**Hand-over after the customer visit**

The customer builds handling robots and sells them through dealers, who also install and repair them. The dealers want a four-axis SCARA robot arm: two arms that swing level, and a shaft at the end that lifts and turns the gripper. It will load machine tools in dry indoor halls. Plan for 200 a year.

**Work**
- Reach 1,200 mm with 20 kg on the tool, and now and then 50 kg at creeping speed.
- Half a turn at full reach with 20 kg in 2 s or less. Two such swings every 12 s, all day.
- Swing at least 120° each way at the shoulder and 130° at the elbow.
- Lift at least 350 mm, and come down to 50 mm above the pedestal's top.
- Turn a part of 1 kg m² through half a turn in 1 s.
- Return to a point within ±0.1 mm.

**Fit**
- Pedestals exist: a 300 mm square top, centred on the shoulder axis, with four M12 bolts on 200 × 220 mm and two 10 mm dowels 240 mm apart.
- At most 1,300 mm above the pedestal's top. The part that stands still may reach 350 mm behind the shoulder axis, plugs included.
- At most 175 kg, for the dealers' cranes.
- Grippers clamp on a 25 mm shaft end. They need three 6 mm air lines and twelve signal wires at the outer arm.
- The customer's cabinet holds the controller and four drives: 220 V, 3.1 kW of motors in all.

**Safety and service**
- The load must stay up when power fails, and a person must be able to free it after a stop.
- A dealer's fitter must be able to change any motor on site without taking the arms apart.

**Cost**
The arm, without cabinet, may cost €6,500 to make.

The customer has a general machine shop with sheet-metal work, welding and painting. Foundries, moulders, forges, grinders, extruders, printing bureaus and electronics assemblers are all within a day's drive.

The designer's answer:

## What the swing and the 50 kg ask

I plan on links of about 37 kg (inner arm), 36 kg (outer arm with its drives) and 7 kg (lift carriage). These are estimates. Stretched out with 20 kg, the inertia about the shoulder is then about 75 kg m².

- **Swing:** half a turn in 2 s needs 4π/2² = 3.14 rad/s², or 236 N m. Two swings in 12 s average 236 × √(4/12) = 136 N m. The motor's rotor and the wave generator, which turn 51 times as fast, add about 5 %.
- **Tilt at the shoulder:** 500 N m empty (estimate). With 50 kg it is 500 + 490 N × 1.2 m = 1,088 N m. With 20 kg lifted at 0.5 g it is about 890.
- **Lift:** 27 kg is 265 N; with 50 kg on the tool it is 559 N.

## Where the weight and the play may sit

| Choice | Taken | Rejected, and why |
|---|---|---|
| What lifts | Only the shaft and its carriage: 265 N | Lifting both arms in the column: 100 kg, 981 N just to stand still |
| Swing gearing | Strain-wave units, no backlash | Planetary heads: 1′ of play is 0.35 mm at 1,200 mm, against ±0.1 |
| Outer arm | Aluminium | Iron: floor and side walls (about 2.5 dm³) gain 11 kg, or 100 N m at the shoulder, which has 42 left |
| Inner arm | Iron casting | Milled aluminium: a 62 kg billet, mostly chips, against the cost aim. Its beam would also sag 0.11 mm under 20 kg, against iron's 0.07 |
| Cables | One conduit outside | Through the joints: a 32 mm bundle doesn't pass catalogue motors with solid 19 mm shafts |

Each arm is 600 mm long. The outer one runs above the inner, so the elbow can fold to 150°.

## Shoulder and elbow: one reducer carries everything

Each joint is a motor, an adapter plate and a hat-type unit whose crossed-roller bearing takes the tilt. The circular spline is the output, so the ratio is 51.

| Axis | Motor and gearing | Rated / peak | Needed |
|---|---|---|---|
| Shoulder | 3.8 N m × 51 × 0.8 | 155 / 465 N m | 236 peak, 136 average |
| Elbow | 2.39 N m × 51 × 0.8 | 97 / 281 N m | about 94 peak, 54 average (estimate) |
| Lift | 2.39 N m × 2π/0.02 m × 0.9 | 675 / 1,200 N | 559 N |
| Roll | 1.27 N m × 15 × 0.95 | 18 / 30 N m | 12.6 N m |

The shoulder's size 45 bearing allows 1,130 N m. The elbow's size 32 allows 580 and sees 145 + 490 × 0.6 = 439 with 50 kg.

A ground spigot on the adapter centres each motor on its reducer. The seats centre the reducer, and one diamond dowel per face only clocks it, so dowel and seat don't fight. The shoulder's stop posts meet just past ±140°: polyurethane at 140.8°, steel at 142.3°.

## Lifting and turning one shaft

A hollow 30 mm ball-spline shaft slides in a nut that turns it. A 20 × 20 ball screw stands 85 mm behind and lifts a bridge that holds the shaft's top. Two 16 mm rods join the bridge to a tie plate below and keep the bridge from turning with the screw. The screw hangs from its top bearings, and its foot is free to slide in a roller bearing. Above those bearings the screw has a spring-applied 4 N m brake of its own: the lift motor's brake acts through the belt, and alone would drop the load if that broke.

The stroke is 400 mm, with a buffer 2 mm beyond each end. Deck, buffers, travel, bridge, top plate, bearings and brake stack to a tower 638 mm above the outer arm's underside, 42 mm of it for the brake.

Roll runs through a 10:1 gearhead and a 28:42 belt. At 30 N m the belt pulls 30/0.0334 = 900 N, against 930 N that its teeth carry. It passes between the rods with 3.7 mm to spare, so the large pulley can't grow much.

## What 200 a year pays for

Patterns pay at this volume; dies don't. Everything else comes from bar, tube, plate or sheet.

| Pieces | Material | Process and what it asks |
|---|---|---|
| Base, inner arm | Cast iron | Sand-cast, milled; 1.2° draft, 3 mm stock |
| Outer arm | Aluminium A356 | Sand-cast as an open tub, milled from both sides |
| Deck, uprights, top plate, bridge, tie plate, conduit block | Aluminium 6061-T6 | Milled from plate |
| Conduit pipes; spline pulley | Aluminium 6061-T6 | Turned from tube; from toothed bar |
| Adapters, input hubs, spline hub | Steel C45 | Turned, fits ground |
| Guide rods | Hardened shaft steel | Sawn from h6 shafting, tapped |
| Nose; shoulder stops; elbow stop | Stainless 303; C45; brass | Turned |
| Rear panel, board cover, motor plates, caps, retainer, doubler | Steel S235 | Laser-cut; drilled or tapped where needed |
| Hatch, cable panel, cable anchor, harness plate | Steel DC01 | Laser-cut; rolled or bent where needed |
| Lids, tower cover and cap, elbow cover | Aluminium 5052-H32 | Laser-cut; covers formed and welded |
| Encoder board | FR4 | Etched and placed |

Bought: servos, reducers, gearhead, ball screw and its brake, ball spline, bearings, bushes, small pulleys, belts, seals, buffers, connectors, conduit and fasteners.

## Twelve lines across two joints

Two plugs of different size enter the base's rear panel. Nine cables and three air tubes rise through a 42 mm conduit that swivels in a cuff at each end. The conduit ends at a sloping panel on the outer arm, which has the air unions, user socket, lamp and brake-release button. Tool lines go on through the tower's top and down the shaft's bore. A cell on the encoder board keeps the turn counts. Service loops let the rear panel draw back 100 mm with its leads on.

## Building it, and getting a motor out again

1. Bolt the shoulder unit into the base, then the inner arm onto it.
2. On a bench, fit the outer arm's elbow unit, spline, ball screw, belts, frame, motors and carriage, and last the ball screw's brake.
3. Lower the outer arm onto the inner arm and screw it from below.
4. Fit conduit and harness, take the inner arm's lids off to set the zeros with pins through it, then close lids and covers.

A plugged port in the inner arm reaches each swing motor's shaft end screw, so the motor draws out of its hub and the reducer stays shut. The shoulder motor, 110 mm square and 235 long with its shaft, is unplugged from behind with the rear panel drawn back, then lowered, tipped level and drawn out through the base's front hatch, 124 × 208 mm. Its 180 mm body is √(110² + 180²) = 211 mm across the corners, and the round column, 220 mm inside, is only 2 × √(110² − 55²) = 191 mm long at the motor's sides, so it has to tip partly into the hatch or the box behind. The elbow and lift motors come out upwards with the covers off; the lift motor takes its brake along, so the carriage is first lowered onto its buffers, though the ball screw's own brake holds it too. The roll motor stands partly under the cable panel's roof, so that panel has to come off first. Two M12 threads in the inner arm take eyebolts for hoisting.

## Check against the brief

| Target | Verdict |
|---|---|
| 1,200 mm, 20 kg | Met: 890 of 1,130 N m while lifting at 0.5 g |
| 50 kg at creep | By estimate 4 % is left in the shoulder bearing at full reach, if the load's centre lies no more than 80 mm beyond the shaft's axis. To be checked with the arm's true weight |
| Half turn in 2 s, twice every 12 s | Peak met: 248 of 465 N m with the rotor's 5 %. The average, 143 of 155, leaves 8 % by estimate: to be worked out with the arm's true inertia before release |
| ±120° and ±130° | Met by the joints: ±140° and ±150° with the present stops; the conduit's path is to be tested. Folded past 140°, the lift must stay up where it passes the plugs behind the base |
| 350 mm lift, down to 50 mm | Met: 400 mm, tip from 405 down to 5 mm |
| 1 kg m² half turn in 1 s | Met: 12.6 of 18 N m |
| ±0.1 mm | To be tested |
| Pedestal | Met: foot 264 mm wide, 141 mm to the front; given bolts and dowels |
| 1,300 mm high, 350 mm behind | Met by the arm itself, stretched out: 1,196 and 301 mm. To be tested with tool lines, whose loop has 104 mm of height left and must take up 400 mm of line as the shaft rises, and folded, when the conduit's loop rises |
| 175 kg | Met: 156 kg |
| 25 mm shaft end; air and signals | Met: 25 h7 shaft end; three 6 mm unions and a 12-pole socket on the outer arm |
| 220 V, 3.1 kW | Met: 1,200 + 750 + 750 + 400 W |
| Load stays up, can be freed | Met, with the lift belt whole or broken: 559 N × 0.02/2π = 1.8 N m on the ball screw's own 4 N m brake, with a release button that frees both brakes. The load then falls unless it is held up first; a warning plate at the button has to be added |
| Motor change on site | Met for elbow and lift. To be tested for the shoulder motor, which must tip clear of the cable loops and has 7 mm to spare on each side of the hatch, and the roll motor, with the cable panel off |
| €6,500 | Not costed; sand castings, sheet covers, pulley bar and catalogue drives serve it. Made and bought pieces have to be priced for 200 a year before release |

Trade-offs I accept:
- With 50 kg at full reach the lift may accelerate only very gently.
- The shaft's 14 mm bore takes three air tubes, or two and the signal cable, but not all four.

Still open:
- The conduit's path with the arms folded and its bending life are to be tested; if either fails, the conduit's length or its cuffs' places must change.

Dangers I don't accept, to be mended before release; the model that follows still has them:
- If the mains fail at full lift speed, both lift brakes close: 7.2 N m × 2π/0.02 m = 2,260 N at the ball nut, where the motor may pull 1,200. At full reach that is 2,260 × 1.2 = 2,712 N m on the shoulder's bearing, which allows 1,130. Stopping the motor and screw themselves takes up a part, but even half is too much. Missed: weaker or staggered brakes have to be worked out, with the loads on the shaft's and elbow's bearings.
- While the lift is under power both its brakes are held open, so a belt that breaks then lets the load fall, about 35 mm in the first 0.1 s, until the drive's brake output goes off. Missed: how the drive learns of the break in time, from its motor's sudden loss of load or from a sensor on the ball screw, has to be worked out.
- Shoulder and elbow have no brakes, and their stops hold a creeping arm, not one at full speed. Their top speed is set to 200°/s, though at their rated 3,000 rpm the motors would reach 353: that cuts the blow to a third and still allows the 180 at which the half turn peaks. At the shoulder ½ × 75 × 3.49² = 457 J are left. Caught within the 20° that the joint has to spare, they ask 1,310 N m, or 11 kN on posts 118 mm from the axis, and the motor's own push comes on top. Missed: stops and buffers that catch the loaded arm at that speed have to be worked out for both joints; whether the 20° are enough for them is to be checked.

design.py (build123d, millimetres) builds the pieces and their assembly, and ends with product, the parts list, where each made piece names the folder of its shop programs. Its other words: bodies: what moves as one, the first standing still; joins: how the copies of a body hold; joints: a tree, each at 0 in the pose drawn; stops: copies that meet at the end of a range; couples: gears, screws, belts and cables; cables: drawn only; order: each copy with the way it comes from, and how far; show: about six seconds of the product at work; stands: false if it is held, hung or bolted down; mounted: what a wall, door or bench holds; carries: the load of its use; yearly: how many are made in a year; spec: the ratings, loads, sizes and flows of such a product; drives: what moves each axis; tools: tool points with their payload; unit: two parts of one bought reducer or screw; tolerances: datums, sizes and fits that matter, by piece. Part 1 of 4:

FILE: design.py
"""Four-axis SCARA robot, 1200 mm reach, 20 kg. It stands stretched along -x, with the shoulder axis at the origin."""

import functools
import math
from collections import namedtuple

from build123d import *


# ---------------------------------------------------------------- axes
INNER_LENGTH, OUTER_LENGTH = 600, 600
SHOULDER_RANGE, ELBOW_RANGE, ROLL_RANGE = 140, 150, 360
STROKE, STROKE_UP = 400, 22
OVERTRAVEL = 2  # from each end of the stroke to its buffer
INNER_Z, OUTER_Z = 410, 556  # undersides of the arms
FIT, SPIGOT_FIT, LEAD_IN = 0.03, 0.06, 0.5  # clearances come off the shaft
GROUND_FIT = 0.02  # of the ground spigots that centre a motor on its reducer
TIGHT = 0.02  # N7 seat of a bearing ring that has no cap
NIP = 0.3  # a pair of rings stands this proud of its seat, so that the cap always grips it
DRAFT = math.tan(math.radians(1.2))
STOCK, CAST_R = 3, 3  # machining stock and fillets on castings
CLAMP_SINK = (15, 5)  # the heads of the screws that hold a casting on the mill lie under the faces that are cut

# ---------------------------------------------------------------- base
COLUMN_R, BAND_R, BAND_Z, BASE_H = 128, 131, 347, 385
FOOT_HALF, FOOT_T, FOOT_CORNER_X, FOOT_FRONT_X, FOOT_REAR_X = 132, 24, -106, -141, 114
ANCHOR_X, ANCHOR_Y, ANCHOR_D = 100, 110, 14  # M12 anchor bolts
FOOT_DOWEL_Y, FOOT_DOWEL_D, FOOT_DOWEL_DEPTH = 120, 10, 12  # H7, for two dowels in the robot's stand
BOX_X, BOX_HALF, BOX_Z = 217, 80, 35
COLUMN_WALL, BOX_WALL, BOX_ROOF, REAR_WINDOW_TOP = 18, 14, 17, 300
LEDGE_T, LEDGE_BORE = 24, 154  # carries the shoulder unit
HATCH_Z, HATCH_H, HATCH_ANGLE, HATCH_SCREW_ANGLE, HATCH_MARGIN = 57, 244, 40, 37, 7
HATCH_WINDOW_HALF, HATCH_WINDOW_MARGIN = 62, 18
SHEET, PANEL_T, REAR_T = 1.5, 2, 4
STOP_R, STOP_ANGLE, STOP_D, STOP_H = 118, 28, 20, 20
STOP_SEAT, STOP_BUFFER = 10, (STOP_D, 26, 19)
CONDUIT_X, CONDUIT_D = 176, 42
BLOCK_FRONT, BLOCK_REAR, BLOCK_HALF, BLOCK_H = -36, 40, 46, 46
BLOCK_CHEEK, BLOCK_NOSE_HALF, BLOCK_SCREW_X, BLOCK_SCREW_Y = -6, 20, (0, 30), 38
BLOCK_POCKET_D, BLOCK_ROOF, BASE_WAY_D = 64, 7, 40
PIPE_D, PIPE_L, CUFF_D, CUFF_L = 43, 151, 48, 26
PIPE_BORE, PIPE_THREAD, PIPE_THREAD_L, CUFF_DEPTH = 34, 40, 17, 18  # M40 x 1.5
CUFF_GROOVE_D, CUFF_GROOVE_W, CUFF_GROOVE_Z, CONDUIT_RING_GAP = 45.2, 2, 140, 14  # for the ring in which the conduit swivels
CONDUIT_RING_BORE = 39.5  # between the 42 mm crests and the 37 mm roots of the conduit's corrugations

# Rear panel: x runs up it, y across, z out to the rear.
PLUG_Z, PLUG_Y, PLUG_W, PLUG_TAPER, PLUG_REACH, SOCKET_H, SOCKET_FLANGE_T = 152, 36, 43, 27, 80, 28, 4
Housing = namedtuple("Housing", "y length flange screws cut")
POWER_HOUSING = Housing(-PLUG_Y, 73, 93, (83, 32), (62, 35))  # size 10B bulkhead housing
SIGNAL_HOUSING = Housing(PLUG_Y, 60, 80, (70, 32), (49, 35))  # size 6B, so that neither hood fits the other's place
SERVICE_Z, SERVICE_PITCH, UNION_D, UNION_H = 78, 28, 12, 22  # air unions and user socket
BOARD_Z, BOARD_SIZE, BOARD_SCREWS, BOARD_T, BOARD_GAP = 256, (84, 110), (74, 100), 1.6, 8
BOARD_WINDOW, BOARD_COVER, BOARD_COVER_SCREWS = (90, 116), (112, 128), (101, 90)
BOARD_SOCKETS = [(22, -36), (22, -12), (22, 12), (22, 36), (-27, 0)]  # J1 to J4, controller
CELL_X, CELL_PEGS, PEG_D = -4, (6, 23.25), 2.64  # AA cell holder
ANCHOR_Z, ANCHOR_W, ANCHOR_LEG, ANCHOR_REACH, GROMMET_D = 338, 64, 28, 76, 42
EARTH_AT, BASE_EARTH_AT, ARM_EARTH_AT = (112, 0), (BAND_R, 40, 325), (255, 42)  # rear panel, base, outer arm

# ---------------------------------------------------------------- inner arm (origin: shoulder axis, underside)
INNER_H, CREASE_Z, INNER_TUCK, INNER_HALF = 135, 61, 9, 70
SHOULDER_R, SHOULDER_BLEND, KNUCKLE_R, KNUCKLE_BLEND = 107, 30, 90, 12
INNER_EDGE_TOP, INNER_EDGE_BOTTOM = 5, 3
INNER_WALL, PORT_WALL, KNUCKLE_ROOF, ACCESS_D = 10, 12, 18, 14
EYE, EYE_X, EYE_BOSS_D, EYE_BOSS_H = 12, (-250, -450), 34, 22  # M12 threads for two eyebolts, either side of the stretched robot's centre of mass
SHOULDER_SEAT_Z, ELBOW_SEAT_Z, SPOT_DEPTH = 25, 95, 2  # under the heads of the output screws
PORT, PORT_RING = 16, (16, 20, 1.5)  # M16 x 1.5 port over each motor's shaft end screw
Lid = namedtuple("Lid", "d t sunk opening circle")
TOP_LID = Lid(198, 4, 3, 166, 182)
BOTTOM_LID = Lid(146, 3, 3, 118, 132)

# ---------------------------------------------------------------- outer arm (origin: shaft axis, underside)
OUTER_H, OUTER_PARTING, OUTER_HALF, ELBOW_R, ELBOW_BLEND, OUTER_EDGE = 108, 64, 70, 87.5, 100, 5
FLANK_TUCK, BARREL_TUCK, BARREL_TOP_TUCK = 7, 10.5, 4
OUTER_FLOOR, TUB_HALF, TUB_R = 16, 58, 71
PIN_X, PIN_D, PIN_H = 420, 25, 34
PIN_SEAT = 3
PRY_NOTCH_L, PRY_NOTCH_Y = 18, 64  # in the top edge, behind the tower cover
NOSE_TOP_D, NOSE_WAIST_D, NOSE_D, NOSE_CONE, NOSE_H = 104, 98, 96, 13, 25
NOSE_SPIGOT, NOSE_BORE, NOSE_SCREWS, NOSE_FLOOR = (80, 3), 76.5, 91, 2.5
SPLINE_D, SPLINE_BORE, TOOL_D, TIP_Z = 30, 14, 25, -173
TOOL_FLAT, TOOL_FLAT_Z, TOOL_RING, TOOL_RING_GAP = 24, (-166, -140), (23.9, 30, 1.2), 1.5  # flat and DIN 471 ring at the tool end
NUT_D, NUT_Z, NUT_L = 47, -79, 80
NUT_FLANGE_D, NUT_FLANGE_T, NUT_SCREWS, PILOT_H = 75, 10, 60, 3  # flanged ball spline nut, size 30
ROD_X, ROD_Y, ROD_D = 60, 42, 16  # h6 shafting, for LM16UU ball bushes and H7 seats
TIE_Z, TIE_T, TIE_R, WING_FRONT, WING_REAR, WING_HALF = -129, 18, 30, 46, 78, 56
TIE_FLOAT = 1  # the shaft's shoulder stays clear of the tie bearing
CROSS_HOLE_Z, CROSS_HOLE_ANGLE = -86, 210

# Bearings and seals: bore, outside, width
HUB_BEARING, SHAFT_BEARING, SCREW_BEARING, BUSH = (50, 72, 12), (25, 47, 12), (15, 32, 9), (16, 28, 37)
FOOT_BEARING, INPUT_SEAL, NOSE_SEAL = (15, 35, 11), (30, 42, 7), (47, 58, 6)

# Inside the outer arm
BOSS_Z, CAP_T, HUB_BORE, HUB_SHOULDER_D, BOSS_SHOULDER_D = 40, 4, 33, 53.5, 65
HUB_TIGHT, HUB_RELIEF_D, HUB_RELIEF_W = 0.01, 49.4, 2  # the hub's k5 journal, and the grinding wheel's run-out at its shoulder
SCREW_X, SCREW_D, LEAD, SCREW_JOURNAL = 85, 20, 20, 17
SCREW_FOOT_Z, FOOT_RELIEF_D, FOOT_FLOAT = 7, 29, 2
ANVIL_WAY_D, FOOT_CAP = 13, (16, 4)  # a 12 mm anvil backs the screw's foot while its top bearings are pressed on, and an end cap then shuts the way
BALL_NUT_D, BALL_NUT_L, BALL_FLANGE_D, BALL_FLANGE_T, BALL_SCREWS = 39, 52, 62, 10, 50
Belt = namedtuple("Belt", "width back pitch_line tip_round")
LIFT_BELT, ROLL_BELT = Belt(15, 1.7, 0.57, 0.45), Belt(25, 1.5, 0.61, 0.7)  # HTD 5M, AT5
HTD_GROOVE_D, HTD_GROOVE_SINK = 3.2, 0.55
AT_GROOVE_W, AT_GROOVE_DEPTH, AT_FLANK, AT_ROOT_R = 2.7, 1.1, 25, 0.3  # ISO 17396
BELT_PITCH, SMALL_TEETH, LARGE_TEETH = 5, 28, 42
PULLEY_FLANGE_D, PULLEY_FLANGE_T, PULLEY_HUB_D, PULLEY_HUB_H = 50, 1.5, 32, 10
LIFT_TEETH_Z, ROLL_TEETH_Z, PULLEY_BOSS_D = 21.5, 46, 56
LIFT_MOTOR_X, ROLL_MOTOR_X = 390, 162  # belts of 750 and 500 mm
SLOT_SLACK, SLOT_TAKE_UP = 10, 2  # a motor slides so far forward to take its belt over the flange, and so far back past the taut place
MotorPlate = namedtuple("MotorPlate", "front rear half t corner screw screw_x screw_y")
LIFT_PLATE_Z, LIFT_PLATE = 52, MotorPlate(-46, 54, 57, 6, 9.5, 8, (-30, 30), 48.5)
ROLL_PLATE = MotorPlate(-43, 37, 44.5, 8, 3, 6, (-29, 15), 37)
GEARHEAD_D, GEARHEAD_L, GEARHEAD_FLANGE_T, GEARHEAD_SCREWS, GEARHEAD_RATIO = 60, 62, 10, 70, 10
GEARHEAD_PILOT, GEARHEAD_COLLAR, GEARHEAD_SHAFT, GEARHEAD_KEY_L, END_WASHER = (50, 20), (20, 0.5), (16, 28), 25, (5.5, 22, 3)
DECK_Z, DECK_T, DECK_FRONT, DECK_REAR, FRAME_HALF = 75, 12, 50, 216, 57
DECK_SCREW_X, DECK_DOWEL_X, DECK_SCREW_Y, DECK_BOSS_R = (92, 206), 191, 48, 12
DECK_DOWEL, DECK_DOWEL_DEPTH = (8, 24), 12  # a round dowel places the deck, and a diamond one clocks it
DECK_NUT_WAY, DECK_ROD_WAY, DECK_WINDOW_HALF, DECK_WINDOW_REAR = 64, 20, 30, 197
UPRIGHT_T, UPRIGHT_FRONT, UPRIGHT_HEEL, HEEL_H, HEEL_RUN = 12, 104, 182, 52, 120
UPRIGHT_SCREW_X, UPRIGHT_HEEL_SCREW_X, UPRIGHT_DOWEL_X, UPRIGHT_WINDOW = (114, 144), 172, 129, (60, 20)
TOP_BUFFER, BUFFER_SEAT, ROD_BUFFER = (42, 60, 15), (60.2, 2), (18, 30, 24)
BRIDGE_T, BRIDGE_R, ROD_SEAT_TOP, ROD_SEAT_BOTTOM = 30, 34, 8, 3
TOP_T = 24
Cap = namedtuple("Cap", "d bore circle")
BRIDGE_CAP, SCREW_CAP = Cap(68, 41, 57), Cap(54, 27, 43)
# The ball screw's own brake stands on three spacers, over the screw's cap and lock nut
SCREW_BRAKE_D, SCREW_BRAKE_L, SCREW_BRAKE_CIRCLE, SCREW_BRAKE_SINK, SCREW_BRAKE_WAY = 84, 40, 72, 18, 26
BRAKE_DISC, BRAKE_HUB, BRAKE_JOURNAL, BRAKE_KEY_L = (58, 6, 12), (22, 20), 12, 14  # disc: diameter, from, to; hub: diameter, length
BRAKE_SPACER, BRAKE_WASHER, BRAKE_LEAD_AT = (4.3, 8, 10), (4.5, 20, 3), (140, 39)  # its lead runs up behind the carriage, tied to an upright
POST_X, POST_Y, POST_AF = (314, 478), 50, 10
HARNESS_PLATE_L, CLIP_Y = 30, 13

# Covers
TOWER_REAR, TOWER_TOP, SHOULDER_TOP, SHOULDER_REAR, SLOPE_DROP = 155, 638, 300, 302, 70
TOWER_NOTCH, SEAM, COVER_GAP = (3.5, 10), 0.1, 0.8
TOOL_WAY_D, GROMMET_LIP = 20, 2  # in the tower's top, over the shaft's bore
DOUBLER, DOUBLER_T, CLINCH_D = (76, 116), 4, 5.4
SIDE_SCREWS = [(175, 292), (221, 292), (293, 219), (293, 122)]
FRAME_SCREW = (166, 119)
BACK_SCREW_Z = (330, 520)
PANEL_FLANGE, PANEL_FOOT, PANEL_WINDOW = 20, 22, (84, 128, 216)  # window: width, from, to
FITTING_Y, FITTING_PITCH = 47, 20
COVER_HALF, COVER_R, COVER_BLEND, COVER_TOP = 62, 77, 120, 232

# Servo motors: the flange is at z = 0 and the shaft points up
POWER_PLUG, SIGNAL_PLUG, BRAKE_PLUG = 17, 12, 8  # threads of the circular connectors
Servo = namedtuple("Servo", "frame pilot pilot_h circle screw flange body brake encoder shaft shaft_l key_l plug")
SHOULDER_SERVO = Servo(110, 95, 5, 130, 8, 12, 145, 0, 35, 19, 55, 25, POWER_PLUG)
ELBOW_SERVO = Servo(80, 70, 3, 90, 6, 8, 100, 0, 30, 19, 40, 25, POWER_PLUG)
LIFT_SERVO = ELBOW_SERVO._replace(brake=35)
ROLL_SERVO = Servo(60, 50, 3, 70, 5, 7, 76, 0, 26, 14, 30, 20, SIGNAL_PLUG)
SOCKET_L, SOCKET_SIDE, MOTOR_PLUG_L = 11, 11, 36

# Hat-type strain wave units, sizes 45 and 32: z runs from the motor's flange to the output face
Wave = namedtuple("Wave", "servo adapter flange_d flange_t flange_circle flange_screw out_d length out_circle out_screw spline_d ring_fixed ring_out spigot_d dowel dowel_angle")
SHOULDER_WAVE = Wave(SHOULDER_SERVO, 23, 190, 26, 172, 8, 150, 48, 133, 8, 114, 148, 117, 140, 8, 180)
ELBOW_WAVE = Wave(ELBOW_SERVO, 16, 142, 22, 129, 5, 110, 41, 99, 6, 83, 110, 86, 104, 6, 90)
WAVE_RATIO = 51  # 50:1 with the circular spline as the output
SHOULDER_SHOWN, ELBOW_SHOWN, WAVE_SCREWS = 9, 10, 12  # height of each flange that stands out of its casting
INPUT_FLANGE_D, INPUT_FLANGE_T, INPUT_SCREWS, WEB_T, RING_CORD = 52, 10, 41, 7, 1.5
WAVE_RECESS, WAVE_SPIGOT_H, ADAPTER_PLAY = 3, 2.5, 0.5  # the adapter is centred by its spigot in the reducer alone
DIAMOND_TIGHT, DIAMOND_FIT, DIAMOND_LAND, DIAMOND_FLANK = 0.01, 0.05, {6: 1, 8: 1.6}, 30  # diamond dowels: m6 shank, the head's play, its two lands, the slope of its flats

# ---------------------------------------------------------------- sizes that follow
SHOULDER_Z = BASE_H + SHOULDER_SHOWN - SHOULDER_WAVE.flange_t - SHOULDER_WAVE.adapter
SHOULDER_SINK = SHOULDER_Z + SHOULDER_WAVE.length + SHOULDER_WAVE.adapter - INNER_Z
ELBOW_Z = ELBOW_WAVE.adapter + ELBOW_WAVE.flange_t - ELBOW_SHOWN
ELBOW_FACE_Z = OUTER_Z + ELBOW_Z - ELBOW_WAVE.adapter - ELBOW_WAVE.length - INNER_Z
ELBOW_LEDGE_Z, ELBOW_LEDGE_BORE = ELBOW_Z + 18, 116
HUB_Z = NUT_Z + NUT_L
HUB_BEARING_Z = BOSS_Z - 2 * HUB_BEARING[2]
HUB_ROOM_Z = HUB_BEARING_Z - 3
DECK_TOP = DECK_Z + DECK_T
BRIDGE_LOW = DECK_TOP + ROD_BUFFER[2]
LIFT_LOW, LIFT_HIGH = STROKE_UP - STROKE - OVERTRAVEL, STROKE_UP + OVERTRAVEL
BRIDGE_Z = BRIDGE_LOW - LIFT_LOW
TOP_Z = BRIDGE_Z + LIFT_HIGH + BRIDGE_T + TOP_BUFFER[2] - BUFFER_SEAT[1]
SHAFT_RINGS_Z, SCREW_RINGS_Z, BOSS_FACE_Z = BRIDGE_Z + BRIDGE_T + NIP, TOP_Z + TOP_T + NIP, BOSS_Z - NIP
ROD_Z = TIE_Z + TIE_T - ROD_SEAT_BOTTOM
ROD_L = BRIDGE_Z + ROD_SEAT_TOP - ROD_Z
UPRIGHT_H, UPRIGHT_Y, UPRIGHT_REAR = TOP_Z - DECK_TOP, FRAME_HALF - UPRIGHT_T / 2, TOWER_REAR - SHEET
SKIRT_Z, INSIDE_HALF = OUTER_H - OUTER_EDGE, OUTER_HALF - SHEET
SLOPE_MIDDLE = (SHOULDER_REAR - SLOPE_DROP / 2, 0, SHOULDER_TOP - SLOPE_DROP / 2)
POST_Z = OUTER_H + PANEL_T
RODS = [(ROD_X, -ROD_Y), (ROD_X, ROD_Y)]
POSTS = [(x, y) for x in POST_X for y in (-POST_Y, POST_Y)]
STANDING, HANGING = (Align.CENTER, Align.CENTER, Align.MIN), (Align.CENTER, Align.CENTER, Align.MAX)
FLIP = Rot(180, 0, 0)

# ---------------------------------------------------------------- holes
PITCH = {3: 0.5, 4: 0.7, 5: 0.8, 6: 1, 8: 1.25, 12: 1.75, 16: 1.5}
CORE = {3: 2.5, 4: 3.3, 5: 4.2, 6: 5, 8: 6.8, 12: 10.2, 16: 14.5}
CLEAR = {3: 3.4, 4: 4.5, 5: 5.5, 6: 6.6, 8: 9}
COUNTERBORE = {4: 8, 5: 10, 6: 11, 8: 14.5, 16: 24}
HEAD = {3: 5.5, 4: 7, 5: 8.5, 6: 10, 8: 13, 12: 18}
HEX_KEY = {3: 2.5, 4: 3, 5: 4, 6: 5, 8: 6, 12: 10}

# Each place has its z axis out of the metal. depth: of a "tap", what the screw takes; else the hole's. sink: a counterbore.
Holes = namedtuple("Holes", "kind size places depth sink", defaults=[0])


def polar(radius, degrees):
    return radius * math.cos(math.radians(degrees)), radius * math.sin(math.radians(degrees))


def circle(d, count, first=0, x=0):
    return [(x + polar(d / 2, first + 360 * k / count)[0], polar(d / 2, first + 360 * k / count)[1]) for k in range(count)]


def grid(length, width, x=0):
    return [(x + i * length / 2, j * width / 2) for i in (-1, 1) for j in (-1, 1)]


def above(points, z):
    return [Pos(x, y, z) for x, y in points]


def below(points, z):
    return [Pos(x, y, z) * FLIP for x, y in points]


def facing(point, way):
    return Location(Plane(point, z_dir=way))


def tap_depth(holes):
    return holes.depth + 2 * PITCH[holes.size]


def core_depth(holes):
    return holes.depth + 4 * PITCH[holes.size]


def drill(*tables):
    """Cuts these holes in the part that is being built."""
    for holes in tables:
        kind, size, places, depth, sink = holes
        steps = {
            "tap": lambda: [(size, tap_depth(holes)), (CORE[size], core_depth(holes))],
            "tap through": lambda: [(size, depth)],
            "clear": lambda: [(CLEAR[size], depth)] + [(COUNTERBORE[size], sink)] * bool(sink),
            "sunk": lambda: [(CLEAR[size], depth)],
            "spot face": lambda: [(COUNTERBORE[size], depth)],
            "plain": lambda: [(size, depth)],
            "blind": lambda: [(size, depth)],
            "dowel": lambda: [(size, depth + 1), (size - 0.2, depth + 2)],
            "dowel through": lambda: [(size, depth)],
            "reamed": lambda: [(size, depth + 1)],
        }[kind]()
        with Locations(*places):
            for d, length in steps:
                Cylinder(d / 2, length, align=HANGING, mode=Mode.SUBTRACT)
            if kind == "blind":
                with Locations((0, 0, -depth)):
                    Cone(0, size / 2, 0.3 * size, align=HANGING, mode=Mode.SUBTRACT)
            if kind == "sunk":
                Cone(size / 2, 1.12 * size, 0.62 * size, align=HANGING, mode=Mode.SUBTRACT)


def threads(*tables):
    """The tapped holes of these tables, as the product lists them."""
    return [{"male": False, "d": h.size, "pitch": PITCH[h.size], "from": tuple(p.position), "to": tuple((p * Pos(0, 0, -(tap_depth(h) if h.kind == "tap" else h.depth))).position)}
            for h in tables if h.kind.startswith("tap") for p in h.places]


def thread(male, d, pitch, start, end):
    return {"male": male, "d": d, "pitch": pitch, "from": start, "to": end}


def seats(holes, lift=0):
    """Where the heads of the screws in these holes bear."""
    return [p * Pos(0, 0, lift - holes.sink) for p in holes.places]


def bore(d, z0, z1, x=0, y=0):
    with Locations((x, y, min(z0, z1))):
        Cylinder(d / 2, abs(z1 - z0), align=STANDING, mode=Mode.SUBTRACT)


def seat(d, mouth, floor, x=0, y=0):
    """A bore with a lead-in chamfer at its mouth."""
    bore(d, mouth, floor, x, y)
    with Locations(Pos(x, y, mouth) * Rot(180 * (floor > mouth), 0, 0)):
        Cone(d / 2, d / 2 + LEAD_IN, LEAD_IN, align=HANGING, mode=Mode.SUBTRACT)


def boss(d, z0, z1, x=0, y=0):
    with Locations((x, y, min(z0, z1))):
        Cylinder(d / 2, abs(z1 - z0), align=STANDING)


def broken(corners):
    """A closed (r, z) outline; a third number chamfers that corner."""
    points = []
    for k, corner in enumerate(corners):
        here = Vector(*corner[:2])
        for other in (corners[k - 1], corners[(k + 1) % len(corners)]) if len(corner) > 2 else (None,):
            point = here + (Vector(*other[:2]) - here).normalized() * corner[2] if other else here
            points.append((point.X, point.Y))
    return points


def section(corners):
    with BuildSketch(Plane.XZ) as sketch:
        Polygon(*broken(corners), align=None)
    return sketch.sketch


def bone(x0, r0, blend0, x1, r1, blend1, half):
    """Plan of an arm: two barrels, blended into a beam. A first barrel as wide as the beam has no blend."""
    def blended(x, r, blend, way):
        run = way * math.sqrt((r + blend) ** 2 - (half + blend) ** 2)
        return (x + run, half), (x + run * r / (r + blend), (half + blend) * r / (r + blend))
    (a, b), (c, d) = blended(x0, r0, blend0, 1), blended(x1, r1, blend1, -1)
    other = lambda p: (p[0], -p[1])
    with BuildSketch() as sketch:
        with BuildLine():
            Line(other(a), other(c))
            RadiusArc(other(c), other(d), blend1)
            ThreePointArc(other(d), (x1 + r1, 0), d)
            RadiusArc(d, c, blend1)
            Line(c, a)
            if r0 > half:
                RadiusArc(a, b, blend0)
            ThreePointArc(b, (x0 - r0, 0), other(b))
            if r0 > half:
                RadiusArc(other(b), other(a), blend0)
        make_face()
    return sketch.sketch


def level(part, z):
    """The edges of a part that lie flat at this height."""
    return part.edges().filter_by(lambda e: all(abs((e @ t).Z - z) < 1e-4 for t in (0, 0.5, 1)))


# ================================================================ base
STOP_POSTS = [polar(STOP_R, -STOP_ANGLE), polar(STOP_R, STOP_ANGLE)]
BLOCK_SCREWS = [(x, y) for x in BLOCK_SCREW_X for y in (-BLOCK_SCREW_Y, BLOCK_SCREW_Y)]
HATCH_ROWS = (HATCH_MARGIN, HATCH_H / 2, HATCH_H - HATCH_MARGIN)
HATCH_PLACES = [Pos(0, 0, HATCH_Z + z) * Rot(0, 0, way * HATCH_SCREW_ANGLE) * facing((-COLUMN_R, 0, 0), (-1, 0, 0)) for way in (-1, 1) for z in HATCH_ROWS]
REAR = Location(Plane((BOX_X, 0, 0), x_dir=(0, 0, 1), z_dir=(1, 0, 0)))
REAR_SCREWS = [(BOX_Z + 25 + 100 * k, way * (BOX_HALF - BOX_WALL / 2)) for way in (-1, 1) for k in range(4)]


def flange_circle(wave, x=0):
    return circle(wave.flange_circle, WAVE_SCREWS, 180 / WAVE_SCREWS, x)


def out_circle(wave, x=0):
    return circle(wave.out_circle, WAVE_SCREWS, 180 / WAVE_SCREWS, x)


def flange_pin(wave, x=0):
    return circle(wave.flange_circle, 1, wave.dowel_angle, x)


def out_pin(wave, x=0):
    return circle(wave.out_circle, 1, wave.dowel_angle, x)


def dowel_hole(wave, places):
    """The seat centres each face of a reducer, one diamond dowel clocks it, and the screws carry the torque.."""
    return Holes("dowel", wave.dowel, places, wave.dowel + 2)


BASE_DOWEL_HOLE = dowel_hole(SHOULDER_WAVE, above(flange_pin(SHOULDER_WAVE), SHOULDER_Z))
BASE_TOP_HOLES = [
    Holes("tap", 8, above(flange_circle(SHOULDER_WAVE), SHOULDER_Z), 15),
    Holes("tap", 8, above(STOP_POSTS, BASE_H - STOP_SEAT), 14),
    Holes("tap", 5, above([(CONDUIT_X + x, y) for x, y in BLOCK_SCREWS], BASE_H), 10),
    BASE_DOWEL_HOLE,
]
BASE_CLAMP_HOLES = Holes("plain", CORE[8], above(flange_circle(SHOULDER_WAVE), SHOULDER_Z + STOCK), STOCK + LEDGE_T + 6)  # the core holes go through
BASE_FOOT_HOLES = [Holes("plain", ANCHOR_D, below(grid(2 * ANCHOR_X, 2 * ANCHOR_Y), 0), FOOT_T + 2),
                   Holes("dowel", FOOT_DOWEL_D, below([(0, -FOOT_DOWEL_Y), (0, FOOT_DOWEL_Y)], 0), FOOT_DOWEL_DEPTH)]
BASE_REAR_HOLES = [Holes("tap", 5, [REAR * p for p in above(REAR_SCREWS, 0)], 9)]
BASE_EARTH_HOLE = Holes("tap", 4, [facing(BASE_EARTH_AT, (1, 0, 0))], 6)
ANCHOR_SCREWS = [(9 - ANCHOR_LEG, y) for y in (-20, 20)]
CABLE_ANCHOR = Location(Plane((BAND_R, 0, ANCHOR_Z), x_dir=(0, 0, 1), z_dir=(-1, 0, 0)))
BASE_ANCHOR_HOLES = Holes("tap", 4, [CABLE_ANCHOR * p for p in below(ANCHOR_SCREWS, 0)], 6)
BASE_HATCH_HOLES = [Holes("tap", 4, HATCH_PLACES, 6.5)]


@functools.cache
def base_skin():
    """The outside of the base. It is moulded on its side, so the foot and the box slope away from y = 0."""
    with BuildPart() as part:
        with BuildSketch():
            with BuildLine():
                rim = ThreePointArc((FOOT_CORNER_X, FOOT_HALF), (FOOT_FRONT_X, 0), (FOOT_CORNER_X, -FOOT_HALF))
                Polyline(rim @ 1, (FOOT_REAR_X, -FOOT_HALF), (FOOT_REAR_X + FOOT_HALF * DRAFT, 0), (FOOT_REAR_X, FOOT_HALF), rim @ 0)
            make_face()
        extrude(amount=2 * FOOT_T)
        fillet(part.edges().filter_by(Axis.Z).filter_by(lambda e: abs(e.center().Y) > 1), 5)
        with BuildSketch(Plane.YZ):
            Polygon((-FOOT_HALF, 0), (FOOT_HALF, 0), (FOOT_HALF, FOOT_T), (0, FOOT_T + FOOT_HALF * DRAFT), (-FOOT_HALF, FOOT_T), align=None)
        extrude(amount=BOX_X, both=True, mode=Mode.INTERSECT)
        revolve(section([(0, 0), (COLUMN_R, 0), (COLUMN_R, BAND_Z - 2), (BAND_R, BAND_Z + 1), (BAND_R, BASE_H), (0, BASE_H)]), Axis.Z)
        with BuildSketch(Plane.YZ):
            Polygon((-BOX_HALF, BOX_Z), (0, BOX_Z - BOX_HALF * DRAFT), (BOX_HALF, BOX_Z), (BOX_HALF, BASE_H), (-BOX_HALF, BASE_H), align=None)
        extrude(amount=BOX_X)
        on_column = lambda e: all(COLUMN_R - 0.01 < math.hypot((e @ t).X, (e @ t).Y) < BAND_R + 0.01 for t in (0, 0.3, 1)) and e.geom_type != GeomType.CIRCLE
        fillet(part.edges().filter_by(on_column).filter_by(GeomType.ELLIPSE).filter_by(lambda e: (e @ 0.5).Z < BOX_Z - 5), CAST_R)
        fillet(part.edges().filter_by(on_column).filter_by(lambda e: abs(abs((e @ 0.5).Y) - BOX_HALF) < 0.01 and (e @ 0.5).Z > BOX_Z), CAST_R)
    return part.part


@functools.cache
def base_room(past=5):
    """The cored inside of the base; its openings run on by past."""
    inside_r, half = COLUMN_R - COLUMN_WALL, BOX_HALF - BOX_WALL
    recess_r, ledge_r = SHOULDER_WAVE.flange_d / 2 - STOCK, LEDGE_BORE / 2 - STOCK
    with BuildPart() as part:
        with BuildSketch(Plane.XZ) as outline:
            Polygon((0, -past), (inside_r, -past), (inside_r, SHOULDER_Z - LEDGE_T - 10), (ledge_r, SHOULDER_Z - LEDGE_T), (ledge_r, SHOULDER_Z + STOCK),
                    (recess_r, SHOULDER_Z + STOCK), (recess_r, BASE_H + past), (0, BASE_H + past), align=None)
            fillet(outline.vertices().filter_by_position(Axis.Y, 0, BASE_H).filter_by(lambda v: v.X > ledge_r + 1), 3)
        revolve(axis=Axis.Z)
        for start, end, width, z0, z1 in (
            (-COLUMN_R - past, 0, 2 * HATCH_WINDOW_HALF, HATCH_Z + HATCH_WINDOW_MARGIN, HATCH_Z + HATCH_H - HATCH_WINDOW_MARGIN),
            (0, BOX_X + past, 2 * half, BOX_Z + BOX_WALL, REAR_WINDOW_TOP),
            (BAND_R, BOX_X + past, 2 * half, BOX_Z + BOX_WALL, BASE_H - BOX_ROOF),
        ):
            with BuildSketch(Plane.YZ.offset(start)):
                with Locations((0, (z0 + z1) / 2)):
                    RectangleRounded(width, z1 - z0, 8)
            extrude(amount=end - start)
        fillet(part.edges().filter_by(lambda e: abs((e @ 0.5).X - BAND_R) < 0.01 and (e @ 0.5).Z > REAR_WINDOW_TOP + 1), CAST_R)
        boss(BASE_WAY_D, BASE_H - BOX_ROOF, BASE_H + past, CONDUIT_X)
    return part.part


def make_base():
    with BuildPart() as part:
        add(base_skin())
        add(base_room(), mode=Mode.SUBTRACT)
        seat(SHOULDER_WAVE.flange_d, BASE_H, SHOULDER_Z)
        bore(LEDGE_BORE, SHOULDER_Z, SHOULDER_Z - LEDGE_T - 2)
        for x, y in STOP_POSTS:
            seat(STOP_D, BASE_H, BASE_H - STOP_SEAT, x, y)
        drill(BASE_CLAMP_HOLES, *BASE_TOP_HOLES, *BASE_FOOT_HOLES, *BASE_REAR_HOLES, BASE_EARTH_HOLE, BASE_ANCHOR_HOLES, *BASE_HATCH_HOLES)
    return part.part


def make_hatch():
    with BuildPart() as part:
        with BuildSketch(Plane.XZ.rotated((0, 0, 180 - HATCH_ANGLE))):
            with Locations((COLUMN_R + SHEET / 2, HATCH_H / 2)):
                Rectangle(SHEET, HATCH_H)
        revolve(axis=Axis.Z, revolution_arc=2 * HATCH_ANGLE)
        drill(Holes("clear", 4, [Pos(0, 0, -HATCH_Z) * p * Pos(0, 0, SHEET + 1) for p in HATCH_PLACES], SHEET + 2))
    return part.part


HOUSINGS = (POWER_HOUSING, SIGNAL_HOUSING)
SERVICES = [(SERVICE_Z, (k - 1.5) * SERVICE_PITCH) for k in range(4)]
REAR_PANEL_HOLES = [
    Holes("clear", 5, above(REAR_SCREWS, REAR_T), REAR_T),
    Holes("plain", UNION_D + 0.5, above(SERVICES, REAR_T), REAR_T),
    Holes("tap through", 4, above([(x, housing.y + y) for housing in HOUSINGS for x, y in grid(*housing.screws, PLUG_Z)], REAR_T), REAR_T),
    Holes("tap through", 4, above([EARTH_AT], REAR_T), REAR_T),
    Holes("tap through", 4, above(grid(*BOARD_COVER_SCREWS, BOARD_Z), REAR_T), REAR_T),
]
BOARD_COVER_HOLES = [Holes("clear", 4, above(grid(*BOARD_COVER_SCREWS), REAR_T), REAR_T), Holes("tap through", 3, below(grid(*BOARD_SCREWS), 0), REAR_T)]


def make_rear_panel():
    """The whole panel is."""
    with BuildPart() as part:
        with BuildSketch():
            with Locations(((BOX_Z + BASE_H) / 2, 0)):
                RectangleRounded(BASE_H - BOX_Z, 2 * BOX_HALF, 2)
            for housing in HOUSINGS:
                with Locations((PLUG_Z, housing.y)):
                    RectangleRounded(*housing.cut, 2, mode=Mode.SUBTRACT)
            with Locations((BOARD_Z, 0)):
                RectangleRounded(*BOARD_WINDOW, 3, mode=Mode.SUBTRACT)
        extrude(amount=REAR_T)
        drill(*REAR_PANEL_HOLES)
    return part.part


def make_board_cover():
    """Board and cell come out with it, while the rear panel stays on."""
    with BuildPart() as part:
        with BuildSketch():
            RectangleRounded(*BOARD_COVER, 5)
        extrude(amount=REAR_T)
        drill(*BOARD_COVER_HOLES)
    return part.part


def angle_section(u, v, t):
    """A bend of one thickness' radius, its outside corner at the origin and its legs along u and v (signed lengths)."""
    a, b = math.copysign(t, u), math.copysign(t, v)
    with BuildSketch() as sketch:
        Polygon((0, 0), (u, 0), (u, b), (a, b), (a, v), (0, v), align=None)
        fillet(sketch.vertices().sort_by_distance((0, 0))[0], 2 * t)
        fillet(sketch.vertices().sort_by_distance((a, b))[0], t)
    return sketch.sketch.faces()[0] if sketch.sketch.faces()[0].normal_at().Z > 0 else -sketch.sketch.faces()[0]


def make_cable_anchor():
    """Guides the bundle under the conduit. Its foot is screwed to the casting, so the rear panel comes off without it."""
    with BuildPart() as part:
        extrude(Plane.XZ * angle_section(-ANCHOR_LEG, -ANCHOR_REACH, PANEL_T), ANCHOR_W / 2, both=True)
        drill(Holes("clear", 4, above(ANCHOR_SCREWS, 0), PANEL_T),
              Holes("plain", GROMMET_D, [facing((0, 0, BAND_R - CONDUIT_X), (1, 0, 0))], PANEL_T))
    return part.part


BOARD_HOLES = [Holes("plain", 3.2, above(grid(*BOARD_SCREWS), BOARD_T), BOARD_T),
               Holes("plain", PEG_D, above([(CELL_X + way * CELL_PEGS[0], way * CELL_PEGS[1]) for way in (-1, 1)], BOARD_T), BOARD_T)]


def make_encoder_board():
    """Passes the four encoder lines through and holds their back-up cell."""
    with BuildPart() as part:
        with BuildSketch():
            Rectangle(*BOARD_SIZE)
        extrude(amount=BOARD_T)
        drill(*BOARD_HOLES)
    return part.part


BLOCK_HOLES = [Holes("clear", 5, above(BLOCK_SCREWS, BLOCK_H), BLOCK_H, 6)]


def block_outline():
    """The front corners are cut back, so that the inner arm is still 3 mm clear of them when its stop has crushed a buffer and meets the post."""
    with BuildSketch() as sketch:
        Polygon((BLOCK_FRONT, -BLOCK_NOSE_HALF), (BLOCK_CHEEK, -BLOCK_HALF), (BLOCK_REAR, -BLOCK_HALF), (BLOCK_REAR, BLOCK_HALF),
                (BLOCK_CHEEK, BLOCK_HALF), (BLOCK_FRONT, BLOCK_NOSE_HALF), align=None)
        fillet(sketch.vertices(), 3)
    return sketch.sketch


def make_conduit_block():
    with BuildPart() as part:
        extrude(block_outline(), BLOCK_H)
        bore(BLOCK_POCKET_D, 0, BLOCK_H - BLOCK_ROOF)
        seat(PIPE_THREAD + 0.5, BLOCK_H, 0)
        drill(*BLOCK_HOLES)
    return part.part


PIPE_PROFILE = [(PIPE_BORE / 2, -PIPE_THREAD_L, 0.5), (PIPE_THREAD / 2, -PIPE_THREAD_L, 1.2), (PIPE_THREAD / 2, 0), (PIPE_D / 2, 0), (PIPE_D / 2, PIPE_L - CUFF_L),
                (CUFF_D / 2, PIPE_L - CUFF_L + 7), (CUFF_D / 2, PIPE_L - 7), (CUFF_D / 2 - 1.5, PIPE_L), (CONDUIT_D / 2 + 0.25, PIPE_L),
                (CONDUIT_D / 2 + 0.25, PIPE_L - CUFF_DEPTH), (PIPE_BORE / 2, PIPE_L - CUFF_DEPTH, 0.5)]


def make_conduit_pipe():
    with BuildPart() as part:
        revolve(section(PIPE_PROFILE), Axis.Z)
        bore(CUFF_GROOVE_D, CUFF_GROOVE_Z, CUFF_GROOVE_Z + CUFF_GROOVE_W)
    return part.part


def stop_profile(d, height, sunk):
    """A stop stands in a seat that takes the blow, and one sunk M8 screw holds it there."""
    r, top = (d - SPIGOT_FIT) / 2, height + sunk
    return [(CLEAR[8] / 2, 0), (r, 0, LEAD_IN), (r, top, 1), (COUNTERBORE[8] / 2, top), (COUNTERBORE[8] / 2, top - 9), (CLEAR[8] / 2, top - 9)]


def make_shoulder_stop():
    with BuildPart() as part:
        revolve(section(stop_profile(STOP_D, STOP_H, STOP_SEAT)), Axis.Z)
    return part.part


def make_elbow_stop():
    with BuildPart() as part:
        revolve(section(stop_profile(PIN_D, PIN_H, PIN_SEAT)), Axis.Z)
    return part.part


# ================================================================ shoulder and elbow units (inside
def key_size(shaft):
    """DIN 6885: width and height of the key, and its depth in the shaft."""
    return (6, 3.5) if shaft > 17 else (5, 3) if shaft > 12 else (4, 2.5)


def key_top(shaft):
    return shaft / 2 - key_size(shaft)[1] + key_size(shaft)[0] + 0.3


def key_place(shaft, z):
    return Location(Plane((shaft / 2 - key_size(shaft)[1], 0, z), x_dir=(0, 0, 1), z_dir=(1, 0, 0)))


def make_key(shaft, length):
    with BuildPart() as part:
        with BuildSketch():
            SlotOverall(length, key_size(shaft)[0])
        extrude(amount=key_size(shaft)[0])
    return part.part


def keyseat(shaft, z, length):
    add(key_place(shaft, z) * make_key(shaft, length), mode=Mode.SUBTRACT)


def keyway(shaft, z0, z1, play=FIT):
    with Locations((0, 0, z0)):
        Box(key_top(shaft), key_size(shaft)[0] + play, z1 - z0, align=(Align.MIN, Align.CENTER, Align.MIN), mode=Mode.SUBTRACT)


def key_z(servo):
    return servo.shaft_l - 2 - servo.key_l / 2


def motor_circle(servo):
    return circle(servo.circle, 4, 45)


def unit_screws(wave):
    """Two screws keep reducer and adapter together until the flange screws go in."""
    return circle(wave.flange_circle, 2, wave.dowel_angle + 90)


def adapter_holes(wave):
    return [Holes("clear", wave.flange_screw, below(flange_circle(wave), 0), wave.adapter),
            Holes("tap", wave.servo.screw, below(motor_circle(wave.servo), 0), {8: 13, 6: 8}[wave.servo.screw]),
            Holes("sunk", 4, below(unit_screws(wave), 0), wave.adapter),
            Holes("clear", wave.dowel, below(flange_pin(wave), 0), wave.adapter)]


def adapter_profile(wave, stock=0):
    """The motor's pilot and the spigot for the reducer are ground in line; stock is what the lathe leaves on them."""
    r, top, pilot, depth = (wave.flange_d - ADAPTER_PLAY) / 2, wave.adapter, wave.servo.pilot / 2 - stock, wave.servo.pilot_h + 1
    way, seal, spigot, crown = INPUT_SEAL[0] / 2 + 2, INPUT_SEAL[1] / 2, (wave.spigot_d - GROUND_FIT) / 2 + stock, wave.adapter + WAVE_SPIGOT_H
    return [(way, depth), (pilot, depth), (pilot, 0, LEAD_IN + stock), (r, 0, 1), (r, top, 1), (spigot, top), (spigot, crown, LEAD_IN + stock),
            (seal, crown, LEAD_IN), (seal, top - INPUT_SEAL[2]), (way, top - INPUT_SEAL[2])]


def make_adapter(wave):
    with BuildPart() as part:
        revolve(section(adapter_profile(wave)), Axis.Z)
        drill(*adapter_holes(wave))
    return part.part


def make_shoulder_adapter():
    return make_adapter(SHOULDER_WAVE)


def make_elbow_adapter():
    return make_adapter(ELBOW_WAVE)


def input_hub_holes(wave):
    return [Holes("tap through", 5, above(circle(INPUT_SCREWS, 4, 45), wave.servo.shaft_l), INPUT_FLANGE_T)]


def input_hub_profile(wave):
    """The lip seal runs on its neck; the wave generator sits on its flange."""
    foot, top, inside, neck, flange = wave.adapter - INPUT_SEAL[2] - 2, wave.servo.shaft_l, wave.servo.shaft / 2, INPUT_SEAL[0] / 2, (INPUT_FLANGE_D - GROUND_FIT) / 2
    return [(inside, foot, LEAD_IN), (neck, foot, 1), (neck, top - INPUT_FLANGE_T), (flange, top - INPUT_FLANGE_T, LEAD_IN), (flange, top, LEAD_IN), (inside, top, LEAD_IN)]


def make_input_hub(wave):
    with BuildPart() as part:
        revolve(section(input_hub_profile(wave)), Axis.Z)
        keyway(wave.servo.shaft, 0, wave.servo.shaft_l)
        drill(*input_hub_holes(wave))
    return part.part


def make_shoulder_hub():
    return make_input_hub(SHOULDER_WAVE)


def make_elbow_hub():
    return make_input_hub(ELBOW_WAVE)


def flexspline_holes(wave):
    return Holes("clear", wave.flange_screw, above(flange_circle(wave), wave.adapter + wave.flange_t), wave.flange_t, wave.flange_screw + 1)


def unit_screw_holes(wave):
    return Holes("tap", 4, below(unit_screws(wave), wave.adapter), 9)


def spline_holes(wave):
    return Holes("tap", wave.out_screw, above(out_circle(wave), wave.adapter + wave.length), {8: 16, 6: 13}[wave.out_screw])


def ring_groove(bore_d, face, way):
    """The groove for an O-ring of that bore, in a face."""
    a, b, floor = bore_d / 2 - 0.3, bore_d / 2 + RING_CORD + 0.3, face + way * 0.78 * RING_CORD
    revolve(section([(a, face), (b, face), (b, floor), (a, floor)]), Axis.Z, mode=Mode.SUBTRACT)


def make_flexspline(wave):
    """The flexspline's hat with the outer ring of the crossed roller bearing. Its dowel hole goes through, and takes the zero pin from the other side."""
    foot, top, race, cup = wave.adapter, wave.adapter + wave.flange_t, wave.out_d / 2 + 0.05, wave.spline_d / 2 - 0.1
    middle, r, rim = (foot + top) / 2 + 2, (wave.flange_d - SPIGOT_FIT) / 2, wave.adapter + wave.length - 2
    recess, brim = wave.spigot_d / 2, foot + WAVE_RECESS
    with BuildPart() as part:
        revolve(section([(cup - 1.2, brim), (recess, brim), (recess, foot, LEAD_IN), (r, foot, LEAD_IN), (r, top, LEAD_IN), (race, top), (race, middle + 3), (race + 2, middle),
                         (race, middle - 3), (race, brim + 3), (cup, brim + 3), (cup, rim), (cup - 1.2, rim)]), Axis.Z)
        ring_groove(wave.ring_fixed, foot, 1)
        drill(flexspline_holes(wave), unit_screw_holes(wave), Holes("dowel through", wave.dowel, above(flange_pin(wave), top), wave.flange_t))
    return part.part


def make_circular_spline(wave):
    """The circular spline with the inner ring of the crossed roller bearing."""
    foot, top, r = wave.adapter + WAVE_RECESS + 3.5, wave.adapter + wave.length, (wave.out_d - SPIGOT_FIT) / 2
    middle = wave.adapter + wave.flange_t / 2 + 2
    with BuildPart() as part:
        revolve(section([(wave.spline_d / 2, foot), (r, foot), (r, middle - 3), (r + 2, middle), (r, middle + 3), (r, top, LEAD_IN), (wave.spline_d / 2, top)]), Axis.Z)
        ring_groove(wave.ring_out, top, -1)
        drill(spline_holes(wave), dowel_hole(wave, above(out_pin(wave), top)))
    return part.part


def generator_holes(wave):
    top = wave.servo.shaft_l + WEB_T
    return [Holes("clear", 5, above(circle(INPUT_SCREWS, 4, 45), top), WEB_T), Holes("clear", 6, above([(0, 0)], top), WEB_T)]


def make_wave_generator(wave):
    """Its hub drives the cam through an Oldham coupling, which takes up the 0.05 mm that the four fits from the flange to here can add up to; drawn as one piece"""
    web, r, rim = wave.servo.shaft_l, wave.spline_d / 2 - 1.35, wave.adapter + wave.length - 3
    with BuildPart() as part:
        revolve(section([(0, web), (INPUT_FLANGE_D / 2, web), (INPUT_FLANGE_D / 2, web - PILOT_H, LEAD_IN), (r, web - PILOT_H), (r, rim), (r - 8, rim), (r - 8, web + WEB_T), (0, web + WEB_T)]), Axis.Z)
        drill(*generator_holes(wave))
    return part.part


def servo_section(servo):
    """The square housing, its corners scooped out for the flange screws."""
    with BuildSketch() as sketch:
        RectangleRounded(servo.frame, servo.frame, 4)
        reach = polar(servo.circle / 2, 45)[0] - HEAD[servo.screw] / 2 - 2.5
        with Locations(*grid(2 * reach + 40, 2 * reach + 40)):
            RectangleRounded(40, 40, HEAD[servo.screw] / 2 + 2.5, mode=Mode.SUBTRACT)
    return sketch.sketch


def sockets(servo):
    """Where the power, encoder and brake sockets stand on the motor's +x side."""
    at = lambda y, z: Location(Plane((servo.frame / 2, y, z), x_dir=(0, 0, 1), z_dir=(1, 0, 0)))
    return {"power": at(-SOCKET_SIDE, 14 - servo.body), "encoder": at(SOCKET_SIDE, -servo.body - servo.brake - servo.encoder / 2), "brake": at(0, -servo.body - servo.brake / 2)}


def socket_d(servo, which):
    return {"power": servo.plug, "encoder": SIGNAL_PLUG, "brake": BRAKE_PLUG}[which]


def socket(servo, which):
    r = socket_d(servo, which) / 2
    with Locations(sockets(servo)[which] * Pos(0, 0, -8)):
        Cylinder(r + 2, 10, align=STANDING)
        Cylinder(r, 8 + SOCKET_L, align=STANDING)


def socket_thread(servo, which):
    return thread(True, socket_d(servo, which), 1, *(tuple((sockets(servo)[which] * Pos(0, 0, z)).position) for z in (SOCKET_L, 2)))

def stator_holes(servo):
    return Holes("clear", servo.screw, below(motor_circle(servo), -servo.flange), servo.flange)


def make_stator(servo):
    with BuildPart() as part:
        with BuildSketch():
            RectangleRounded(servo.frame, servo.frame, servo.frame / 8)
        extrude(amount=-servo.flange)
        extrude(servo_section(servo), -servo.body)
        revolve(section([(0, 0), ((servo.pilot - FIT) / 2, 0), ((servo.pilot - FIT) / 2, servo.pilot_h, LEAD_IN), (0, servo.pilot_h)]), Axis.Z)
        socket(servo, "power")
        bore(servo.shaft + 0.05, servo.pilot_h, -servo.body)
        bore(servo.frame / 2 + 1, -16, 12 - servo.body)
        drill(stator_holes(servo))
    return part.part


def rotor_holes(servo):
    return Holes("tap", 6 if servo.shaft > 17 else 4, above([(0, 0)], servo.shaft_l), 9)


def make_rotor(servo):
    """Shaft, magnets, the encoder's code disc and, with a brake, its friction disc."""
    r, tail = (servo.shaft - FIT) / 2, -servo.body - servo.brake
    with BuildPart() as part:
        revolve(section([(0, tail - 10), (r, tail - 10), (r, servo.shaft_l, LEAD_IN), (0, servo.shaft_l)]), Axis.Z)
        boss(servo.frame / 2, -16.1, 12.1 - servo.body)
        boss(servo.frame * 0.4, tail - 10, tail - 8)
        if servo.brake:
            boss(servo.frame * 0.6, -servo.body - 4, -servo.body - 8)
        keyseat(servo.shaft, key_z(servo), servo.key_l)
        drill(rotor_holes(servo))
    return part.part


def make_brake(servo):
    top = -servo.body
    with BuildPart() as part:
        extrude(Pos(0, 0, top) * servo_section(servo), -servo.brake)
        socket(servo, "brake")
        bore(servo.shaft + 1, top, top - servo.brake)
        bore(servo.frame * 0.6 + 2, top - 3.8, top - 8.2)
    return part.part


def make_encoder(servo):
    top = -servo.body - servo.brake
    with BuildPart() as part:
        extrude(Pos(0, 0, top) * servo_section(servo), -servo.encoder)
        socket(servo, "encoder")
        bore(servo.frame * 0.4 + 4, top, top - 14)
    return part.part


ELBOW_PLUG_Z, ELBOW_PLUG_L = 18, 24


def make_plug(d, angled=False):
    """A keyed circular plug with its coupling nut; the angled one lets its cable out along +x."""
    nut = d / 2 + 2
    with BuildPart() as part:
        if angled:
            revolve(section([(0, 2), (nut, 2), (nut, ELBOW_PLUG_Z + nut, 2), (0, ELBOW_PLUG_Z + nut)]), Axis.Z)
            with Locations(facing((0, 0, ELBOW_PLUG_Z), (1, 0, 0))):
                Cylinder(d / 2, ELBOW_PLUG_L, align=STANDING)
        else:
            revolve(section([(0, 2), (nut, 2), (nut, 15), (nut - 1, 15), (nut - 1, MOTOR_PLUG_L - 8), (nut - 2.5, MOTOR_PLUG_L), (0, MOTOR_PLUG_L)]), Axis.Z)
        bore(d, 2, SOCKET_L)
    return part.part


# ================================================================ inner arm
SHOULDER_DOWEL_HOLE = dowel_hole(SHOULDER_WAVE, below(out_pin(SHOULDER_WAVE), SHOULDER_SINK))
ELBOW_DOWEL_HOLE = dowel_hole(ELBOW_WAVE, above(out_pin(ELBOW_WAVE, -INNER_LENGTH), ELBOW_FACE_Z))
EYE_HOLES = Holes("tap through", EYE, above([(x, 0) for x in EYE_X], INNER_H), EYE_BOSS_H)
# With its lid off, a pin goes through each of these into the reducer's flange: that is the joint's zero, and its lock for hoisting
SHOULDER_ZERO, ELBOW_ZERO = flange_pin(SHOULDER_WAVE), flange_pin(ELBOW_WAVE, -INNER_LENGTH)
INNER_TOP_HOLES = [
    Holes("spot face", 8, above(out_circle(SHOULDER_WAVE), SHOULDER_SEAT_Z + SPOT_DEPTH), SPOT_DEPTH),
    Holes("tap through", 4, above(circle(TOP_LID.circle, 6, 30), INNER_H - TOP_LID.sunk), INNER_WALL - TOP_LID.sunk),
    Holes("clear", 6, above(out_circle(ELBOW_WAVE, -INNER_LENGTH), ELBOW_FACE_Z), ELBOW_FACE_Z - ELBOW_SEAT_Z + SPOT_DEPTH),
    Holes("spot face", PORT, above([(0, 0)], SHOULDER_SINK + PORT_WALL), PORT_RING[2]),
    Holes("tap through", PORT, above([(-INNER_LENGTH, 0)], ELBOW_FACE_Z), PORT_WALL),
    Holes("dowel through", ELBOW_WAVE.dowel, above(ELBOW_ZERO, INNER_H), KNUCKLE_ROOF),
    ELBOW_DOWEL_HOLE, EYE_HOLES,
]
INNER_BOTTOM_HOLES = [
    Holes("spot face", 6, below(out_circle(ELBOW_WAVE, -INNER_LENGTH), ELBOW_SEAT_Z - SPOT_DEPTH), SPOT_DEPTH),
    Holes("tap through", 4, below(circle(BOTTOM_LID.circle, 6, 0, -INNER_LENGTH), BOTTOM_LID.sunk), INNER_WALL - BOTTOM_LID.sunk),
    Holes("clear", 8, below(out_circle(SHOULDER_WAVE), SHOULDER_SINK), SHOULDER_SEAT_Z + SPOT_DEPTH - SHOULDER_SINK),
    Holes("tap through", 8, below([(-STOP_R, 0)], STOP_SEAT), SHOULDER_SEAT_Z + SPOT_DEPTH - STOP_SEAT),
    Holes("spot face", PORT, below([(-INNER_LENGTH, 0)], ELBOW_FACE_Z - PORT_WALL), PORT_RING[2]),
    Holes("tap through", PORT, below([(0, 0)], SHOULDER_SINK), PORT_WALL),
    Holes("dowel through", SHOULDER_WAVE.dowel, below(SHOULDER_ZERO, 0), SHOULDER_SEAT_Z + SPOT_DEPTH),
    SHOULDER_DOWEL_HOLE,
]
# The casting is screwed to the mill's plate through these; lids and joints hide them
SHOULDER_CLAMPS, ELBOW_CLAMPS = grid(*polar(2 * 86, 60)), grid(*polar(2 * 64, 30), -INNER_LENGTH)
INNER_CLAMP_HOLES = [
    Holes("plain", ACCESS_D, above(SHOULDER_CLAMPS + SHOULDER_ZERO, INNER_H), INNER_WALL + 1),
    Holes("clear", 6, below(SHOULDER_CLAMPS, 0), SHOULDER_SEAT_Z + SPOT_DEPTH + 1), Holes("blind", CLAMP_SINK[0], below(SHOULDER_CLAMPS, 0), CLAMP_SINK[1]),
    Holes("blind", ACCESS_D, below(ELBOW_CLAMPS + ELBOW_ZERO, 0), INNER_H - KNUCKLE_ROOF),
    Holes("clear", 6, above(ELBOW_CLAMPS, INNER_H), KNUCKLE_ROOF + 1), Holes("blind", CLAMP_SINK[0], above(ELBOW_CLAMPS, INNER_H), CLAMP_SINK[1]),
]


def inner_plan(z, wall=0):
    inset = wall + (INNER_TUCK * (CREASE_Z - z) / CREASE_Z if z < CREASE_Z else DRAFT * (z - CREASE_Z))
    return Pos(0, 0, z) * bone(-INNER_LENGTH, KNUCKLE_R - inset, KNUCKLE_BLEND + inset, 0, SHOULDER_R - inset, SHOULDER_BLEND + inset, INNER_HALF - inset)


@functools.cache
def inner_skin():
    """The crease is the mould's parting."""
    with BuildPart() as part:
        loft([inner_plan(z) for z in (0, CREASE_Z, INNER_H)], ruled=True)
        fillet(level(part, INNER_H), INNER_EDGE_TOP)
        fillet(level(part, 0), INNER_EDGE_BOTTOM)
    return part.part


@functools.cache
def inner_room(past=5):
    """The cored inside, with a thick ring left at each reducer."""
    roof, pad, deck = INNER_H - INNER_WALL, SHOULDER_SEAT_Z + SPOT_DEPTH, ELBOW_SEAT_Z - SPOT_DEPTH
    knuckle, reach = INNER_H - KNUCKLE_ROOF, KNUCKLE_R + 5
    with BuildPart() as part:
        loft([inner_plan(z, INNER_WALL) for z in (INNER_WALL, CREASE_Z, roof)], ruled=True)
        fillet(level(part, INNER_WALL) + level(part, roof), 4)
        revolve(section([(0, 0), (STOP_R + 40, 0), (STOP_R + 12, pad), (54, pad), (44, SHOULDER_SINK + PORT_WALL), (0, SHOULDER_SINK + PORT_WALL)]), Axis.Z, mode=Mode.SUBTRACT)
        ring = section([(0, ELBOW_FACE_Z - PORT_WALL), (32, ELBOW_FACE_Z - PORT_WALL), (39, deck), (60, deck), (64, knuckle), (reach, knuckle),
                        (reach + 25, INNER_H), (0, INNER_H)])
        revolve(Pos(-INNER_LENGTH, 0, 0) * ring, Axis((-INNER_LENGTH, 0, 0), (0, 0, 1)), mode=Mode.SUBTRACT)
        fillet(level(part, pad).filter_by(lambda e: e.geom_type != GeomType.CIRCLE or 1 < abs(e.radius - 54) and 1 < abs(e.radius - STOP_R - 12)), CAST_R)
        fillet(level(part, knuckle).filter_by(lambda e: e.geom_type != GeomType.CIRCLE or 1 < abs(e.radius - reach)), CAST_R)
        with Locations(*above([(x, 0) for x in EYE_X], INNER_H)):
            Cone(EYE_BOSS_D / 2, EYE_BOSS_D / 2 + 2, EYE_BOSS_H, align=HANGING, mode=Mode.SUBTRACT)
        fillet(level(part, roof).filter_by(lambda e: e.is_closed), CAST_R)
        fillet(level(part, SHOULDER_SINK + PORT_WALL) + level(part, ELBOW_FACE_Z - PORT_WALL), CAST_R)
        boss(TOP_LID.opening, roof - 10, INNER_H + past)
        boss(BOTTOM_LID.opening, INNER_WALL + 10, -past, -INNER_LENGTH)
    return part.part


def make_inner_arm():
    with BuildPart() as part:
        add(inner_skin())
        add(inner_room(), mode=Mode.SUBTRACT)
        seat(SHOULDER_WAVE.out_d, 0, SHOULDER_SINK)
        seat(ELBOW_WAVE.out_d, INNER_H, ELBOW_FACE_Z, -INNER_LENGTH)
        seat(STOP_D, 0, STOP_SEAT, -STOP_R)
        bore(TOP_LID.d + 0.6, INNER_H, INNER_H - TOP_LID.sunk)
        bore(BOTTOM_LID.d + 0.6, 0, BOTTOM_LID.sunk, -INNER_LENGTH)
        drill(*INNER_CLAMP_HOLES, *INNER_TOP_HOLES, *INNER_BOTTOM_HOLES)
    return part.part
